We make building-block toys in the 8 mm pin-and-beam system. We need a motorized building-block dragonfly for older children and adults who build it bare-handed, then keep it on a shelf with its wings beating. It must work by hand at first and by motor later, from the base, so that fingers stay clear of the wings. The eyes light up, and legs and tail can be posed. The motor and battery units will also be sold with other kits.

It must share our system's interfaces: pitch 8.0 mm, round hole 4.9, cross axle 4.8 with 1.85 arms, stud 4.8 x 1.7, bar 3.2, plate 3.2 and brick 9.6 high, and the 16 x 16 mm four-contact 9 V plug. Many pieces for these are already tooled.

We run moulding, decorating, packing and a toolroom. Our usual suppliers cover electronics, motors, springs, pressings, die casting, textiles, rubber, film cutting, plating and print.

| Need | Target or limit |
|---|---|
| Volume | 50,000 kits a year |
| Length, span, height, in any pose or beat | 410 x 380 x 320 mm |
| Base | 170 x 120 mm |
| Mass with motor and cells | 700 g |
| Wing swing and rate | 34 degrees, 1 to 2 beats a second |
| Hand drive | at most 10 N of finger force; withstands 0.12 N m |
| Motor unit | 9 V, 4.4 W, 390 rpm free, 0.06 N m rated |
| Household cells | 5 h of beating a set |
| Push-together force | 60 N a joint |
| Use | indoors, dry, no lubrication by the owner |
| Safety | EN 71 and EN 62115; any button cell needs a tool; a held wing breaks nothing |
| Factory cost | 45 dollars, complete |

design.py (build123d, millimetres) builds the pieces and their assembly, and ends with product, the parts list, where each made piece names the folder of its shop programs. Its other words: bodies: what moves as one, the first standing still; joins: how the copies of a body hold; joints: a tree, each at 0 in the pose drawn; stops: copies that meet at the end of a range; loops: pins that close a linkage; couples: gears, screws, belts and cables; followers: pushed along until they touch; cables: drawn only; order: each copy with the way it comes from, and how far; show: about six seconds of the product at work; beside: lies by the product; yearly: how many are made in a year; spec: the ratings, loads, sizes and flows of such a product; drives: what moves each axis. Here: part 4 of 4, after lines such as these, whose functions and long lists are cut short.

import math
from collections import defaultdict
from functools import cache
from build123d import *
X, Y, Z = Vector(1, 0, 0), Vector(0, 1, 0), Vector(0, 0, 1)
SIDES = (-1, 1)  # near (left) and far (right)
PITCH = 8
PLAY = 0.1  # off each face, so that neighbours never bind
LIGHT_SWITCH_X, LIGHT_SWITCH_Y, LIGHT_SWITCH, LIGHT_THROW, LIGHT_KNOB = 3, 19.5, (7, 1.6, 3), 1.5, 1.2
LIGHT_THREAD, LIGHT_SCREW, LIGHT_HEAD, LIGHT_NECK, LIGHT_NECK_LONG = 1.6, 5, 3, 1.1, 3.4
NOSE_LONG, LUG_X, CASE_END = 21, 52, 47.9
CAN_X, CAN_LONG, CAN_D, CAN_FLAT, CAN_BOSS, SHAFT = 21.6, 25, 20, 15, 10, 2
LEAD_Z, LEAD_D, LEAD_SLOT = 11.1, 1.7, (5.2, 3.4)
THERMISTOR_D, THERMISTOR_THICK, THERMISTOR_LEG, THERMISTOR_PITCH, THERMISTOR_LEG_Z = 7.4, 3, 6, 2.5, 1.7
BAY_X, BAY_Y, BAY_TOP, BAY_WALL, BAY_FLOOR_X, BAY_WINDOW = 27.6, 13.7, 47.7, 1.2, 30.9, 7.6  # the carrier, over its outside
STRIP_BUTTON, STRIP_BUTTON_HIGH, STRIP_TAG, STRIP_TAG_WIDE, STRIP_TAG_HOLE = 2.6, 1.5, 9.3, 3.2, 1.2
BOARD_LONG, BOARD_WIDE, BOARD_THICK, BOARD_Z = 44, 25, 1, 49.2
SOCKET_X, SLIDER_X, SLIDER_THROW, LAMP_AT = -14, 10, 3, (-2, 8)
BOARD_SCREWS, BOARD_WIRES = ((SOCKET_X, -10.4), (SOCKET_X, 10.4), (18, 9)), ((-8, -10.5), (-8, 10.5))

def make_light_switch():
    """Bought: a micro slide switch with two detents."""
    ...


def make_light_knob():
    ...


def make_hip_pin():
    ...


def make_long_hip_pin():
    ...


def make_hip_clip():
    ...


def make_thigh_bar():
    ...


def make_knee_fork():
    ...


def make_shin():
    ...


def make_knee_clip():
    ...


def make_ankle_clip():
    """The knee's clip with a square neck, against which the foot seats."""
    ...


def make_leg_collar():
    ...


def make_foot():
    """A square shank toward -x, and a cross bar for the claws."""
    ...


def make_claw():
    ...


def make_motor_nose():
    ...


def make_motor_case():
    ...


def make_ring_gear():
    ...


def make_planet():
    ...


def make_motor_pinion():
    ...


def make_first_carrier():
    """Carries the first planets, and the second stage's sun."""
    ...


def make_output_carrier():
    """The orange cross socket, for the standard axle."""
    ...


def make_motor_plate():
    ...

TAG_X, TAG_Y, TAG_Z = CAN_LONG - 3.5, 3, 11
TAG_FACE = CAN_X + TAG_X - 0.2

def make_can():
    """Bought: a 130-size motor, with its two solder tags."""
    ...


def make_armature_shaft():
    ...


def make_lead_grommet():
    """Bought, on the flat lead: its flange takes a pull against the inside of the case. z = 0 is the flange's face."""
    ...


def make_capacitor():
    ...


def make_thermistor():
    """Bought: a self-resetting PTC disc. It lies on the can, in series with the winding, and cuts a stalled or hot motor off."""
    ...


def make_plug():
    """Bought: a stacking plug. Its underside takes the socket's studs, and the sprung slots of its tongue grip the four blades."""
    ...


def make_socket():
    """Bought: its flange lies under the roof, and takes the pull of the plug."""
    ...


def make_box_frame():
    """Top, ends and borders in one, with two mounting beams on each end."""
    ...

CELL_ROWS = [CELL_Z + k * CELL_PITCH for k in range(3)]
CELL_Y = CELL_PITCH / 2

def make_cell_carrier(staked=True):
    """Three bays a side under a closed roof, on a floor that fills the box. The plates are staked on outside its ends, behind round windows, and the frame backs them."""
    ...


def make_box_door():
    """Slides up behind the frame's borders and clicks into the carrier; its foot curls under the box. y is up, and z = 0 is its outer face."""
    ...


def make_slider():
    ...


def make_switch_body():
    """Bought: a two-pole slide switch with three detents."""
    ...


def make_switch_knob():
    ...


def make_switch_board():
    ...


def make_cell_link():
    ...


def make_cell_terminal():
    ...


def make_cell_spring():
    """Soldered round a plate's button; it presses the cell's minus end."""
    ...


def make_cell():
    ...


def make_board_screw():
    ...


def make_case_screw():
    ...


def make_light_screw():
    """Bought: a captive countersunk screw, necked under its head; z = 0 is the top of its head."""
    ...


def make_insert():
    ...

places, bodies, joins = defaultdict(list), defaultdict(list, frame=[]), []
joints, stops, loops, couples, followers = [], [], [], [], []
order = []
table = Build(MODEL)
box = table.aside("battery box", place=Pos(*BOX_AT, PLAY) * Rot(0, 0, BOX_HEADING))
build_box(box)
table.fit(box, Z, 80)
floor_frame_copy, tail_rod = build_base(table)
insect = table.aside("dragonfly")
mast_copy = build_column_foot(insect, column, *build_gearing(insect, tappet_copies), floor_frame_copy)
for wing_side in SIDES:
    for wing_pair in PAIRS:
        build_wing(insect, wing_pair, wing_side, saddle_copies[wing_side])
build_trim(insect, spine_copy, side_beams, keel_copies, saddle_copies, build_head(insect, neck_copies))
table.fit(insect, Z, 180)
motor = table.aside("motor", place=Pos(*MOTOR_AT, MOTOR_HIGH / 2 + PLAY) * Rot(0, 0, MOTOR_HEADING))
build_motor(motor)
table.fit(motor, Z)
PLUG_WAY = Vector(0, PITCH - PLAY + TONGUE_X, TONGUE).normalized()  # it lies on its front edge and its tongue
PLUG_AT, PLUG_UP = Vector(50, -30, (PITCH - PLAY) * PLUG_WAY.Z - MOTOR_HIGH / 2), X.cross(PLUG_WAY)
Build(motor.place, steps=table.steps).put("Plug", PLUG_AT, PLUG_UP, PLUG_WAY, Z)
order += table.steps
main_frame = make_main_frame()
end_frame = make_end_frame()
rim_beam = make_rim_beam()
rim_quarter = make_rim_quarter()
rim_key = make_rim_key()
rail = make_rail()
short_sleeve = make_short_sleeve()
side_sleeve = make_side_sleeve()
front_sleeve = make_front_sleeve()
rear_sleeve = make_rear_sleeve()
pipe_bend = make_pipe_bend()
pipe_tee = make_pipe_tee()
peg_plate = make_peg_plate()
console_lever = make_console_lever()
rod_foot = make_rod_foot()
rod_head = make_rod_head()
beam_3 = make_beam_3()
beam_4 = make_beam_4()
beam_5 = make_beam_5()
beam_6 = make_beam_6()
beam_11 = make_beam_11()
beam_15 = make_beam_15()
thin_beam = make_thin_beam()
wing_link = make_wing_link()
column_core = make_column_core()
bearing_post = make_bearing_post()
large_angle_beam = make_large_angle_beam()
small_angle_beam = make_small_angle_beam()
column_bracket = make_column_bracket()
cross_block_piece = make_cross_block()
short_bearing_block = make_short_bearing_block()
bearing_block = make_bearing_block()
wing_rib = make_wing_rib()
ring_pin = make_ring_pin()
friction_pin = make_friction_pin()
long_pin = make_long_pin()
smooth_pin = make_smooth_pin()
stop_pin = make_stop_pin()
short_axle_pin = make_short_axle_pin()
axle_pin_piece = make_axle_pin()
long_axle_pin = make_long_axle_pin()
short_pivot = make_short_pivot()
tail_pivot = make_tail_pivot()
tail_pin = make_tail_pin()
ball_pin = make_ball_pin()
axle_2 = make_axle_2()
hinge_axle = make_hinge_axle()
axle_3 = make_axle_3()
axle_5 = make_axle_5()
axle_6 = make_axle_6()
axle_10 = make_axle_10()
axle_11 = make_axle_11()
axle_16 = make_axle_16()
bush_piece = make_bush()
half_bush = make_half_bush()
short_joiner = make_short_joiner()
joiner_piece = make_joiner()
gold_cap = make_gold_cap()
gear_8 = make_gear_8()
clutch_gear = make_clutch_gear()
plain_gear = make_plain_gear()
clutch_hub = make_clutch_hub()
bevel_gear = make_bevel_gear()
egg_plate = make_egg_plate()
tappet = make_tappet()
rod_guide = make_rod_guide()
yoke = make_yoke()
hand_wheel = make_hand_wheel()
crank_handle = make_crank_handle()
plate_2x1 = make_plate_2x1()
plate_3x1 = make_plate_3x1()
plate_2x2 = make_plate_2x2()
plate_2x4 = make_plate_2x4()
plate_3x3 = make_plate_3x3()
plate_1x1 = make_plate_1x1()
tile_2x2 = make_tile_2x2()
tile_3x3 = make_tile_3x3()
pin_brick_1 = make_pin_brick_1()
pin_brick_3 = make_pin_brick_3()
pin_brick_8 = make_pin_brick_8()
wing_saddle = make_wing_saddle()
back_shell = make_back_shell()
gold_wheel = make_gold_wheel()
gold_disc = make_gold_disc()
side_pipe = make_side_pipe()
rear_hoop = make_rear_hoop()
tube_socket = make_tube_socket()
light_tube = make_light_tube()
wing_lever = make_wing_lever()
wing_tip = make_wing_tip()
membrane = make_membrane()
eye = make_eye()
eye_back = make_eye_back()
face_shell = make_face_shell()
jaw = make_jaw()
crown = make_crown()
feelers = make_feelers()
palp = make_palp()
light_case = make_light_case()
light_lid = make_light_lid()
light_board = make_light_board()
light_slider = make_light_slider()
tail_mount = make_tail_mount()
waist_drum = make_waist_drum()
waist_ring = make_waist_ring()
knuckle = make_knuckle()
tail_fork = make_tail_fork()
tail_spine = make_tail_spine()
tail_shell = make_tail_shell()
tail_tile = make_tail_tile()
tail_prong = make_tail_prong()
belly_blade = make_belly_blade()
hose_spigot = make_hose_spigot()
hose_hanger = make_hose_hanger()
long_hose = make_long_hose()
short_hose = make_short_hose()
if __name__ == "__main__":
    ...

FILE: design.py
    hip_pin_piece = make_hip_pin()
    long_hip_pin = make_long_hip_pin()
    hip_clip = make_hip_clip()
    thigh_bar = make_thigh_bar()
    knee_fork = make_knee_fork()
    shin = make_shin()
    knee_clip = make_knee_clip()
    ankle_clip = make_ankle_clip()
    leg_collar = make_leg_collar()
    foot = make_foot()
    claw = make_claw()
    motor_nose = make_motor_nose()
    motor_case = make_motor_case()
    ring_gear = make_ring_gear()
    planet = make_planet()
    motor_pinion = make_motor_pinion()
    first_carrier = make_first_carrier()
    output_carrier = make_output_carrier()
    motor_plate = make_motor_plate()
    box_frame = make_box_frame()
    cell_carrier = make_cell_carrier()
    box_door = make_box_door()
    slider = make_slider()
    switch_board = make_switch_board()
    cell_link = make_cell_link()
    cell_terminal = make_cell_terminal()
    cell_spring = make_cell_spring()
    light_switch = make_light_switch()
    light_knob = make_light_knob()
    can = make_can()
    armature_shaft = make_armature_shaft()
    capacitor = make_capacitor()
    thermistor = make_thermistor()
    lead_grommet = make_lead_grommet()
    plug = make_plug()
    socket = make_socket()
    switch_body = make_switch_body()
    switch_knob = make_switch_knob()
    cell = make_cell()
    board_screw = make_board_screw()
    light_screw = make_light_screw()
    insert = make_insert()
    case_screw = make_case_screw()

    assembly = Compound(children=[
        *[place * main_frame for place in places["Main frame"]],  # Main frame
        *[place * end_frame for place in places["End frame"]],  # End frame
        *[place * rim_beam for place in places["Rim beam"]],  # Rim beam
        *[place * rim_quarter for place in places["Rim quarter"]],  # Rim quarter
        *[place * rim_key for place in places["Rim key"]],  # Rim key
        *[place * rail for place in places["Rail"]],  # Rail
        *[place * short_sleeve for place in places["Short sleeve"]],  # Short sleeve
        *[place * side_sleeve for place in places["Side sleeve"]],  # Side sleeve
        *[place * front_sleeve for place in places["Front sleeve"]],  # Front sleeve
        *[place * rear_sleeve for place in places["Rear sleeve"]],  # Rear sleeve
        *[place * pipe_bend for place in places["Pipe bend"]],  # Pipe bend
        *[place * pipe_bend for place in places["Gold pipe bend"]],  # Gold pipe bend
        *[place * pipe_tee for place in places["Pipe tee"]],  # Pipe tee
        *[place * peg_plate for place in places["Peg plate"]],  # Peg plate
        *[place * console_lever for place in places["Console lever"]],  # Console lever
        *[place * rod_foot for place in places["Rod foot"]],  # Rod foot
        *[place * rod_head for place in places["Rod head"]],  # Rod head
        *[place * beam_3 for place in places["Beam 3"]],  # Beam 3
        *[place * beam_3 for place in places["Black beam 3"]],  # Black beam 3
        *[place * beam_4 for place in places["Beam 4"]],  # Beam 4
        *[place * beam_5 for place in places["Beam 5"]],  # Beam 5
        *[place * beam_5 for place in places["Black beam 5"]],  # Black beam 5
        *[place * beam_6 for place in places["Beam 6"]],  # Beam 6
        *[place * beam_6 for place in places["Grey beam 6"]],  # Grey beam 6
        *[place * beam_11 for place in places["Beam 11"]],  # Beam 11
        *[place * beam_11 for place in places["Dark beam 11"]],  # Dark beam 11
        *[place * beam_15 for place in places["Beam 15"]],  # Beam 15
        *[place * thin_beam for place in places["Thin beam"]],  # Thin beam
        *[place * thin_beam for place in places["Teal thin beam"]],  # Teal thin beam
        *[place * wing_link for place in places["Wing link"]],  # Wing link
        *[place * column_core for place in places["Column core"]],  # Column core
        *[place * bearing_post for place in places["Bearing post"]],  # Bearing post
        *[place * large_angle_beam for place in places["Large angle beam"]],  # Large angle beam
        *[place * small_angle_beam for place in places["Small angle beam"]],  # Small angle beam
        *[place * column_bracket for place in places["Column bracket"]],  # Column bracket
        *[place * cross_block_piece for place in places["Cross block"]],  # Cross block
        *[place * short_bearing_block for place in places["Short bearing block"]],  # Short bearing block
        *[place * bearing_block for place in places["Bearing block"]],  # Bearing block
        *[place * wing_rib for place in places["Wing rib"]],  # Wing rib
        *[place * ring_pin for place in places["Black ring pin"]],  # Black ring pin
        *[place * friction_pin for place in places["Friction pin"]],  # Friction pin
        *[place * friction_pin for place in places["Blue pin"]],  # Blue pin
        *[place * friction_pin for place in places["Red pin"]],  # Red pin
        *[place * long_pin for place in places["Long pin"]],  # Long pin
        *[place * smooth_pin for place in places["Smooth pin"]],  # Smooth pin
        *[place * stop_pin for place in places["Stop pin"]],  # Stop pin
        *[place * short_axle_pin for place in places["Short axle pin"]],  # Short axle pin
        *[place * axle_pin_piece for place in places["Red axle pin"]],  # Red axle pin
        *[place * axle_pin_piece for place in places["Blue axle pin"]],  # Blue axle pin
        *[place * long_axle_pin for place in places["Long axle pin"]],  # Long axle pin
        *[place * short_pivot for place in places["Short pivot"]],  # Short pivot
        *[place * short_pivot for place in places["Red pivot"]],  # Red pivot
        *[place * tail_pivot for place in places["Tail pivot"]],  # Tail pivot
        *[place * tail_pin for place in places["Tail pin"]],  # Tail pin
        *[place * ball_pin for place in places["Ball pin"]],  # Ball pin
        *[place * axle_2 for place in places["Black axle 2"]],  # Black axle 2
        *[place * hinge_axle for place in places["Hinge axle"]],  # Hinge axle
        *[place * axle_3 for place in places["Black axle 3"]],  # Black axle 3
        *[place * axle_5 for place in places["Axle 5"]],  # Axle 5
        *[place * axle_5 for place in places["Red axle 5"]],  # Red axle 5
        *[place * axle_5 for place in places["Yellow axle 5"]],  # Yellow axle 5
        *[place * axle_6 for place in places["Black axle 6"]],  # Black axle 6
        *[place * axle_10 for place in places["Axle 10"]],  # Axle 10
        *[place * axle_11 for place in places["Push rod"]],  # Push rod
        *[place * axle_16 for place in places["Spar"]],  # Spar
        *[place * axle_16 for place in places["Tail rod"]],  # Tail rod
        *[place * bush_piece for place in places["Bush"]],  # Bush
        *[place * half_bush for place in places["Half bush"]],  # Half bush
        *[place * half_bush for place in places["Black half bush"]],  # Black half bush
        *[place * half_bush for place in places["Teal half bush"]],  # Teal half bush
        *[place * short_joiner for place in places["Short joiner"]],  # Short joiner
        *[place * joiner_piece for place in places["Joiner"]],  # Joiner
        *[place * gold_cap for place in places["Gold cap"]],  # Gold cap
        *[place * gear_8 for place in places["Gear 8"]],  # Gear 8
        *[place * plain_gear for place in places["Lay gear"]],  # Lay gear
        *[place * clutch_gear for place in places["Gear 24"]],  # Gear 24
        *[place * clutch_hub for place in places["Clutch hub"]],  # Clutch hub
        *[place * bevel_gear for place in places["Bevel gear"]],  # Bevel gear
        *[place * egg_plate for place in places["Egg plate"]],  # Egg plate
        *[place * egg_plate for place in places["Teal egg plate"]],  # Teal egg plate
        *[place * tappet for place in places["Tappet"]],  # Tappet
        *[place * rod_guide for place in places["Rod guide"]],  # Rod guide
        *[place * yoke for place in places["Yoke"]],  # Yoke
        *[place * hand_wheel for place in places["Hand wheel"]],  # Hand wheel
        *[place * crank_handle for place in places["Crank handle"]],  # Crank handle
        *[place * plate_2x1 for place in places["Teal plate 2x1"]],  # Teal plate 2x1
        *[place * plate_3x1 for place in places["Plate 3x1"]],  # Plate 3x1
        *[place * plate_2x2 for place in places["Plate 2x2"]],  # Plate 2x2
        *[place * plate_2x4 for place in places["Plate 2x4"]],  # Plate 2x4
        *[place * plate_3x3 for place in places["Plate 3x3"]],  # Plate 3x3
        *[place * plate_1x1 for place in places["Plate 1x1"]],  # Plate 1x1
        *[place * tile_2x2 for place in places["Tile 2x2"]],  # Tile 2x2
        *[place * tile_3x3 for place in places["Tile 3x3"]],  # Tile 3x3
        *[place * pin_brick_1 for place in places["Pin brick 1"]],  # Pin brick 1
        *[place * pin_brick_3 for place in places["Pin brick 3"]],  # Pin brick 3
        *[place * pin_brick_8 for place in places["Spine"]],  # Spine
        *[place * wing_saddle for place in places["Wing saddle"]],  # Wing saddle
        *[place * back_shell for place in places["Back shell"]],  # Back shell
        *[place * gold_wheel for place in places["Gold wheel"]],  # Gold wheel
        *[place * gold_disc for place in places["Gold disc"]],  # Gold disc
        *[place * side_pipe for place in places["Side pipe"]],  # Side pipe
        *[place * rear_hoop for place in places["Rear hoop"]],  # Rear hoop
        *[place * tube_socket for place in places["Tube socket"]],  # Tube socket
        *[place * light_tube for place in places["Light tube"]],  # Light tube
        *[place * wing_lever for place in places["Wing lever"]],  # Wing lever
        *[place * wing_tip for place in places["Wing tip"]],  # Wing tip
        *[place * membrane for place in places["Membrane"]],  # Membrane
        *[place * eye for place in places["Eye"]],  # Eye
        *[place * eye_back for place in places["Eye back"]],  # Eye back
        *[place * face_shell for place in places["Face shell"]],  # Face shell
        *[place * jaw for place in places["Jaw"]],  # Jaw
        *[place * crown for place in places["Crown"]],  # Crown
        *[place * feelers for place in places["Feelers"]],  # Feelers
        *[place * palp for place in places["Palp"]],  # Palp
        *[place * light_case for place in places["Light case"]],  # Light case
        *[place * light_lid for place in places["Light lid"]],  # Light lid
        *[place * light_board for place in places["Light board"]],  # Light board
        *[place * light_slider for place in places["Light slider"]],  # Light slider
        *[place * tail_mount for place in places["Tail mount"]],  # Tail mount
        *[place * waist_drum for place in places["Waist drum"]],  # Waist drum
        *[place * waist_ring for place in places["Waist ring"]],  # Waist ring
        *[place * knuckle for place in places["Knuckle"]],  # Knuckle
        *[place * tail_fork for place in places["Tail fork"]],  # Tail fork
        *[place * tail_spine for place in places["Tail spine"]],  # Tail spine
        *[place * tail_shell for place in places["Tail shell"]],  # Tail shell
        *[place * tail_tile for place in places["Tail tile"]],  # Tail tile
        *[place * tail_prong for place in places["Tail prong"]],  # Tail prong
        *[place * belly_blade for place in places["Belly blade"]],  # Belly blade
        *[place * hose_spigot for place in places["Hose spigot"]],  # Hose spigot
        *[place * hose_hanger for place in places["Hose hanger"]],  # Hose hanger
        *[place * long_hose for place in places["Long hose"]],  # Long hose
        *[place * short_hose for place in places["Short hose"]],  # Short hose
        *[place * hip_pin_piece for place in places["Hip pin"]],  # Hip pin
        *[place * long_hip_pin for place in places["Long hip pin"]],  # Long hip pin
        *[place * hip_clip for place in places["Hip clip"]],  # Hip clip
        *[place * thigh_bar for place in places["Thigh bar"]],  # Thigh bar
        *[place * knee_fork for place in places["Knee fork"]],  # Knee fork
        *[place * shin for place in places["Shin"]],  # Shin
        *[place * knee_clip for place in places["Knee clip"]],  # Knee clip
        *[place * ankle_clip for place in places["Ankle clip"]],  # Ankle clip
        *[place * leg_collar for place in places["Leg collar"]],  # Leg collar
        *[place * foot for place in places["Foot"]],  # Foot
        *[place * claw for place in places["Claw"]],  # Claw
        *[place * motor_nose for place in places["Motor nose"]],  # Motor nose
        *[place * motor_case for place in places["Motor case"]],  # Motor case
        *[place * ring_gear for place in places["Ring gear"]],  # Ring gear
        *[place * planet for place in places["Planet"]],  # Planet
        *[place * motor_pinion for place in places["Motor pinion"]],  # Motor pinion
        *[place * first_carrier for place in places["First carrier"]],  # First carrier
        *[place * output_carrier for place in places["Output carrier"]],  # Output carrier
        *[place * motor_plate for place in places["Motor plate"]],  # Motor plate
        *[place * box_frame for place in places["Box frame"]],  # Box frame
        *[place * cell_carrier for place in places["Cell carrier"]],  # Cell carrier
        *[place * box_door for place in places["Box door"]],  # Box door
        *[place * slider for place in places["Slider"]],  # Slider
        *[place * switch_board for place in places["Switch board"]],  # Switch board
        *[place * cell_link for place in places["Cell link"]],  # Cell link
        *[place * cell_terminal for place in places["Cell terminal"]],  # Cell terminal
        *[place * cell_spring for place in places["Cell spring"]],  # Cell spring
        *[place * light_switch for place in places["Light switch"]],  # Light switch
        *[place * light_knob for place in places["Light knob"]],  # Light knob
        *[place * can for place in places["Can motor"]],  # Can motor
        *[place * armature_shaft for place in places["Armature shaft"]],  # Armature shaft
        *[place * capacitor for place in places["Capacitor"]],  # Capacitor
        *[place * thermistor for place in places["Thermistor"]],  # Thermistor
        *[place * lead_grommet for place in places["Lead grommet"]],  # Lead grommet
        *[place * plug for place in places["Plug"]],  # Plug
        *[place * socket for place in places["Socket"]],  # Socket
        *[place * switch_body for place in places["Switch"]],  # Switch
        *[place * switch_knob for place in places["Switch knob"]],  # Switch knob
        *[place * cell for place in places["Cell"]],  # Cell
        *[place * board_screw for place in places["Board screw"]],  # Board screw
        *[place * light_screw for place in places["Light screw"]],  # Light screw
        *[place * insert for place in places["Insert"]],  # Insert
        *[place * case_screw for place in places["Case screw"]],  # Case screw
    ])

GREY, SLATE, DARK, BLACK, PEARL = "#b9bcbf plastic", "#74787b plastic", "#3f4245 plastic", "#17181a plastic", "#dcdde0 plastic"
TEAL, DEEP_TEAL, NAVY, TURQUOISE, CLEAR_TEAL = "#12b4d2 plastic", "#0a7fa8 plastic", "#15507a plastic", "#18f0e4 plastic", "#0090b4 translucent plastic"
RED, YELLOW, BLUE, ORANGE = "#c8161d plastic", "#e6c619 plastic", "#1746c8 plastic", "#e8793a plastic"
GOLD, SILVER, GUNMETAL, NICKEL, GREEN, CLEAR = "#c9a636 paint", "#9a9da1 plastic", "#4b4d50 paint", "nickel", "#1c6b3a plastic", "clear"
ABS, ACETAL, STEEL = "ABS", "acetal (POM)", "steel DC01"
CAN_MOTOR, SLIDE_SWITCH = "DC motor size 130 with knurled shaft, 9 V, 6200 rpm, 1.3 A stall", "slide switch, two poles, on-off-on with detents, 1.5 A 12 V"
MICRO_SWITCH = "micro slide switch, one pole, on-off with detents, 50 mA 12 V"


def made(folder, material, finish, **more):
    return {"folder": folder, "material": material, "finish": finish, **more}


def wire(build, d, finish, *way):
    return {"d": d, "finish": finish, "through": [["frame", build.point(at), build.way(direction)] for at, direction in way]}


def motor_core(side):
    """From a solder tag or the thermistor's free leg, out through the grommet, folded once, and down to the plug."""
    y = side * 0.9
    start = (CAN_X + TAG_X + 0.2, -TAG_Y, TAG_Z) if side < 0 else (TAG_FACE, TAG_Y - THERMISTOR_PITCH, CAN_D / 2 + THERMISTOR_LEG_Z)
    inlet = PLUG_AT - X * y + PLUG_UP * 2.5 + PLUG_WAY * (PITCH - PLAY)
    return wire(motor, LEAD_D, "black rubber", (start, X), ((CASE_END - 2.4, y, LEAD_Z), X), ((62, y, LEAD_Z), X),
                ((84, y - 6, 13), X + Z * 0.3), ((92, y - 10, 6), -Z), ((82, y - 11, 0), -X), ((62, y - 9, -3), -X - Y * 0.4), (inlet + PLUG_WAY * 7, -PLUG_WAY), (inlet, -PLUG_WAY))


def cell_wire(side):
    """Folded once beside the board: long enough to be soldered with the carrier out of the frame."""
    x, y = BOARD_WIRES[side > 0]
    tag = CELL_ROWS[2] + STRIP_TAG
    fold = [((-24, 11.5, tag), X + side * Y), ((-18, 13.5, tag), X), ((8, 13.5, tag), X), ((11, 13.5, 50.6), Z), ((8, 13, 52.6), -X), ((x + 3, 11, 52.8), -X)]
    return wire(box, 1, "red rubber" if side < 0 else "black rubber", ((-BAY_X, side * CELL_Y, tag), X),
                *[((a, side * b, c), way) for (a, b, c), way in fold], ((x, y, BOARD_Z + BOARD_THICK), -Z))


product = {
    "name": "Motorized building-block dragonfly",
    "yearly": 50000,
    "pieces": {
        "Main frame": made("main_frame", ABS, GREY),
        "End frame": made("end_frame", ABS, DARK),
        "Rim beam": made("rim_beam", ABS, BLACK),
        "Rim quarter": made("rim_quarter", ABS, BLACK),
        "Rim key": made("rim_key", ABS, GOLD),
        "Rail": made("rail", "PC", CLEAR_TEAL),
        "Short sleeve": made("short_sleeve", ABS, GREY),
        "Side sleeve": made("side_sleeve", ABS, GREY),
        "Front sleeve": made("front_sleeve", ABS, GREY),
        "Rear sleeve": made("rear_sleeve", ABS, GREY),
        "Pipe bend": made("pipe_bend", ABS, GUNMETAL),
        "Gold pipe bend": made("pipe_bend", ABS, GOLD),
        "Pipe tee": made("pipe_tee", ABS, DARK),
        "Peg plate": made("peg_plate", ABS, BLACK),
        "Console lever": made("console_lever", ACETAL, BLACK),
        "Rod foot": made("rod_foot", ABS, GREY),
        "Rod head": made("rod_head", ABS, GREY),
        "Beam 3": made("beam_3", ABS, GREY),
        "Black beam 3": made("beam_3", ABS, BLACK),
        "Beam 4": made("beam_4", ABS, GREY),
        "Beam 5": made("beam_5", ABS, GREY),
        "Black beam 5": made("beam_5", ABS, BLACK),
        "Beam 6": made("beam_6", ABS, DARK),
        "Grey beam 6": made("beam_6", ABS, GREY),
        "Beam 11": made("beam_11", ABS, GREY),
        "Dark beam 11": made("beam_11", ABS, DARK),
        "Beam 15": made("beam_15", ABS, GREY),
        "Thin beam": made("thin_beam", ABS, GREY),
        "Teal thin beam": made("thin_beam", ABS, TEAL),
        "Wing link": made("wing_link", ABS, BLACK),
        "Column core": made("column_core", ABS, BLACK),
        "Bearing post": made("bearing_post", ABS, GREY),
        "Large angle beam": made("large_angle_beam", ABS, BLACK),
        "Small angle beam": made("small_angle_beam", ABS, DEEP_TEAL),
        "Column bracket": made("column_bracket", ABS, GREY),
        "Cross block": made("cross_block", ABS, GREY),
        "Short bearing block": made("short_bearing_block", ABS, GREY),
        "Bearing block": made("bearing_block", ABS, GREY),
        "Wing rib": made("wing_rib", ABS, GREY),
        "Black ring pin": made("ring_pin", ABS, BLACK),
        "Friction pin": made("friction_pin", ACETAL, BLACK),
        "Blue pin": made("friction_pin", ACETAL, BLUE),
        "Red pin": made("friction_pin", ACETAL, RED),
        "Long pin": made("long_pin", ACETAL, BLACK),
        "Smooth pin": made("smooth_pin", ACETAL, GREY, flexible=True),  # only its split tip springs, to pass the two holes
        "Stop pin": made("stop_pin", ACETAL, GREY),
        "Short axle pin": made("short_axle_pin", ACETAL, GREY),
        "Red axle pin": made("axle_pin", ACETAL, RED),
        "Blue axle pin": made("axle_pin", ACETAL, BLUE),
        "Long axle pin": made("long_axle_pin", ACETAL, BLUE),
        "Short pivot": made("short_pivot", ACETAL, GREY),
        "Red pivot": made("short_pivot", ACETAL, RED),
        "Tail pivot": made("tail_pivot", ACETAL, BLACK),
        "Tail pin": made("tail_pin", ACETAL, BLACK),
        "Ball pin": made("ball_pin", ACETAL, BLACK),
        "Black axle 2": made("axle_2", ACETAL, BLACK),
        "Hinge axle": made("hinge_axle", ACETAL, BLACK),
        "Black axle 3": made("axle_3", ACETAL, BLACK),
        "Axle 5": made("axle_5", ACETAL, GREY),
        "Red axle 5": made("axle_5", ACETAL, RED),
        "Yellow axle 5": made("axle_5", ACETAL, YELLOW),
        "Black axle 6": made("axle_6", ACETAL, BLACK),
        "Axle 10": made("axle_10", ACETAL, GREY),
        "Push rod": made("axle_11", ACETAL, GREY),
        "Spar": made("axle_16", ACETAL, SILVER),
        "Tail rod": made("axle_16", ACETAL, BLACK),
        "Bush": made("bush", ABS, GREY),
        "Half bush": made("half_bush", ABS, GREY),
        "Black half bush": made("half_bush", ABS, BLACK),
        "Teal half bush": made("half_bush", ABS, TEAL),
        "Short joiner": made("short_joiner", ABS, GREY),
        "Joiner": made("joiner", ABS, GREY),
        "Gold cap": made("gold_cap", ABS, GOLD),
        "Gear 8": made("gear_8", ACETAL, DARK),
        "Lay gear": made("lay_gear", ACETAL, GREY),
        "Gear 24": made("gear_24", "PA6", GREY),
        "Clutch hub": made("clutch_hub", ACETAL, PEARL),
        "Bevel gear": made("bevel_gear", ACETAL, GREY),
        "Egg plate": made("egg_plate", ABS, GREY),
        "Teal egg plate": made("egg_plate", ABS, TEAL),
        "Tappet": made("tappet", "PA6", GREY),
        "Rod guide": made("rod_guide", ABS, GREY),
        "Yoke": made("yoke", ABS, BLACK),
        "Hand wheel": made("hand_wheel", ABS, GOLD),
        "Crank handle": made("crank_handle", "PC", CLEAR_TEAL),
        "Teal plate 2x1": made("plate_2x1", ABS, DEEP_TEAL),
        "Plate 3x1": made("plate_3x1", ABS, GREY),
        "Plate 2x2": made("plate_2x2", ABS, NAVY),
        "Plate 2x4": made("plate_2x4", ABS, BLACK),
        "Plate 3x3": made("plate_3x3", ABS, DEEP_TEAL),
        "Plate 1x1": made("plate_1x1", ABS, DEEP_TEAL),
        "Tile 2x2": made("tile_2x2", ABS, GREY),
        "Tile 3x3": made("tile_3x3", ABS, DEEP_TEAL),
        "Pin brick 1": made("pin_brick_1", ABS, NAVY),
        "Pin brick 3": made("pin_brick_3", ABS, DEEP_TEAL),
        "Spine": made("pin_brick_8", ABS, BLACK),
        "Wing saddle": made("wing_saddle", ABS, DEEP_TEAL),
        "Back shell": made("back_shell", ABS, DEEP_TEAL),
        "Gold wheel": made("gold_wheel", ABS, GOLD),
        "Gold disc": made("gold_disc", ABS, GOLD),
        "Side pipe": made("side_pipe", ABS, GOLD),
        "Rear hoop": made("rear_hoop", ABS, SILVER),
        "Tube socket": made("tube_socket", ABS, BLACK),
        "Light tube": made("light_tube", "TPE", TURQUOISE),
        "Wing lever": made("wing_lever", ABS, BLACK),
        "Wing tip": made("wing_tip", ABS, GREY),
        "Membrane": made("membrane", "PET", PEARL, flexible=True),
        "Eye": made("eye", "PC", CLEAR_TEAL),
        "Eye back": made("eye_back", ABS, TEAL),
        "Face shell": made("face_shell", ABS, TEAL),
        "Jaw": made("jaw", ABS, DEEP_TEAL),
        "Crown": made("crown", ABS, GREY),
        "Feelers": made("feelers", ABS, GOLD),
        "Palp": made("palp", ABS, DARK),
        "Light case": made("light_case", "PC", CLEAR),
        "Light lid": made("light_lid", "PC", CLEAR),
        "Light board": made("light_board", "FR4", GREEN),
        "Light slider": made("light_slider", ABS, GREY),
        "Tail mount": made("tail_mount", ABS, BLACK),
        "Waist drum": made("waist_drum", ABS, TEAL),
        "Waist ring": made("waist_ring", ABS, DARK),
        "Knuckle": made("knuckle", ABS, BLACK),
        "Tail fork": made("tail_fork", ABS, GREY),
        "Tail spine": made("tail_spine", ABS, BLACK),
        "Tail shell": made("tail_shell", ABS, TEAL),
        "Tail tile": made("tail_tile", ABS, DEEP_TEAL),
        "Tail prong": made("tail_prong", ABS, GREY),
        "Belly blade": made("belly_blade", ABS, GREY),
        "Hose spigot": made("hose_spigot", ABS, BLACK),
        "Hose hanger": made("hose_hanger", ABS, DARK),
        "Long hose": made("long_hose", "PP", BLACK),
        "Short hose": made("short_hose", "PP", BLACK),
        "Hip pin": made("hip_pin", ACETAL, BLACK),
        "Long hip pin": made("long_hip_pin", ACETAL, BLACK),
        "Hip clip": made("hip_clip", ACETAL, GREY, flexible=True),  # only its jaws spring
        "Thigh bar": made("thigh_bar", ABS, SILVER),
        "Knee fork": made("knee_fork", ABS, GREY),
        "Shin": made("shin", ABS, GREY),
        "Knee clip": made("knee_clip", ACETAL, GREY, flexible=True),  # only its jaws spring
        "Ankle clip": made("ankle_clip", ACETAL, GREY, flexible=True),  # only its jaws spring
        "Leg collar": made("leg_collar", ABS, GOLD),
        "Foot": made("foot", ABS, GOLD),
        "Claw": made("claw", ABS, GREY),
        "Motor nose": made("motor_nose", ACETAL, SLATE),
        "Motor case": made("motor_case", ABS, GREY),
        "Ring gear": made("ring_gear", "PA6", PEARL),
        "Planet": made("planet", ACETAL, PEARL),
        "Motor pinion": made("motor_pinion", "PA6", PEARL),
        "First carrier": made("first_carrier", "PA6", ORANGE),
        "Output carrier": made("output_carrier", "PA6", ORANGE),
        "Motor plate": made("motor_plate", ABS, PEARL),
        "Box frame": made("box_frame", ABS, GREY),
        "Cell carrier": made("cell_carrier", ABS, GREY, set=True),
        "Box door": made("box_door", ABS, SLATE),
        "Slider": made("slider", ABS, ORANGE),
        "Switch board": made("switch_board", "FR4", GREEN),
        "Cell link": made("cell_link", STEEL, NICKEL),
        "Cell terminal": made("cell_terminal", STEEL, NICKEL),
        "Cell spring": made("cell_spring", "spring steel", NICKEL),
        "Light switch": {"bought": MICRO_SWITCH, "finish": "zinc steel", "grams": 0.2},
        "Light knob": {"bought": MICRO_SWITCH, "finish": BLACK, "grams": 0.02},
        "Can motor": {"bought": CAN_MOTOR, "finish": "zinc steel", "grams": 17},
        "Armature shaft": {"bought": CAN_MOTOR, "finish": "steel"},
        "Capacitor": {"bought": "ceramic capacitor 100 nF 50 V", "finish": YELLOW, "grams": 0.1},
        "Thermistor": {"bought": "PTC thermistor, self-resetting cut-out, holds 0.75 A, trips at 1.5 A, 30 V", "finish": YELLOW, "grams": 0.3},
        "Lead grommet": {"bought": "strain-relief grommet for flat cable 3.5 x 1.7", "finish": "black rubber", "material": "rubber", "grams": 0.1},
        "Plug": {"bought": "stacking stud plug 16 x 16, four contacts, 2 A", "finish": SLATE, "material": "ABS", "grams": 2},
        "Socket": {"bought": "flanged stud socket 16 x 16, four contacts, 2 A", "finish": SLATE, "material": "ABS", "grams": 2},
        "Switch": {"bought": SLIDE_SWITCH, "finish": "zinc steel", "grams": 1},
        "Switch knob": {"bought": SLIDE_SWITCH, "finish": BLACK, "grams": 0.1},
        "Cell": {"bought": "CELL AA", "grams": 23},
        "Board screw": {"bought": "TAPPING 1.7x5"},
        "Light screw": {"bought": "captive countersunk screw M1.6 x 5", "finish": "zinc steel", "material": "steel", "grams": 0.06,
                        "threads": [{"male": True, "d": LIGHT_THREAD, "pitch": 0.35, "from": [0, 0, -LIGHT_NECK_LONG], "to": [0, 0, -LIGHT_SCREW]}]},
        "Insert": {"bought": "INSERT M1.6x3"},
        "Case screw": {"bought": "TAPPING 2.2x6.5"},
    },
    "bodies": dict(bodies),
    "joins": joins,  # snaps and presses of the kit pull apart again by hand; axle pins and friction pins can be turned in their holes

    "joints": joints,  # the three bevel gears are trim on friction pins, and are listed as fixed
    "stops": stops,
    "loops": loops,
    "couples": couples,
    "followers": followers,
    # 390 rpm / 9 on two-lobed cams gives 1.4 wing beats a second, as does the hand crank at 43 rpm. The wings swing 34 degrees, fall by their weight,
    "drives": [{"joint": "motor", "by": ["Can motor-1", "Armature shaft-1"], "rated": 0.06, "peak": 0.18, "speed": 2340}],
    # Supply: six AA cells in series, 9 V. The red and black wires take it to the board, whose resettable fuse (holds 0.75 A, trips at 1.5 A) is for shorts.
    # The slide switch reverses it onto the socket's two inner contacts, and two diodes feed the outer plus contact and the lamp from these;
    # its centre position cuts both poles, leaves the socket dead, and is the stop.
    # The motor (0.12 A free, 0.49 A loaded, 1.3 A stalled) hangs on the two live cores of the lead, from the plug to its tags. The thermistor on its can
    # is in series: it holds 0.75 A and trips at 1.5 A when cold. On a can at 60 C it holds 0.49 A, the full load, and trips at 0.98 A. It should cut a stall off as the can warms, which must be tested, above all on weak cells.
    # The light in the head has its own board: a 3 V coin cell feeds two LEDs through a slide switch and a resistor each.
    # There is no brake, encoder or sensor.
    "cables": [*map(motor_core, SIDES), *map(cell_wire, SIDES)],
    "order": order,
    "beside": ["Motor nose-1", "Plug-1", "Box frame-1"],
    "show": [
        {"move": {"light switch": LIGHT_THROW, "slider": SLIDER_THROW}, "seconds": 0.4},
        {"light": True, "seconds": 0.2},
        {"move": {"hand crank": 1080, "motor": 1440}, "seconds": 4.5, "steady": True},
        {"move": {"slider": 0, "left front knee": -20, "right front knee": -20, "left front ankle": 25, "right front ankle": 25, "left rear hip": -15, "tail 2": 3, "tail 3": 3, "tail 4": 3, "tail tip": 12}, "seconds": 1},
    ],
    "spec": {
        "volts": 9, "watts": 4.4,
        "grams": 625,
        "work": [{"drive": "hand crank", "by": "finger", "out": "left front wing", "travel": 34, "newtons": 10}],
        "loads": [{"joint": "hand crank", "newton_metres": 0.12}],
    },
}
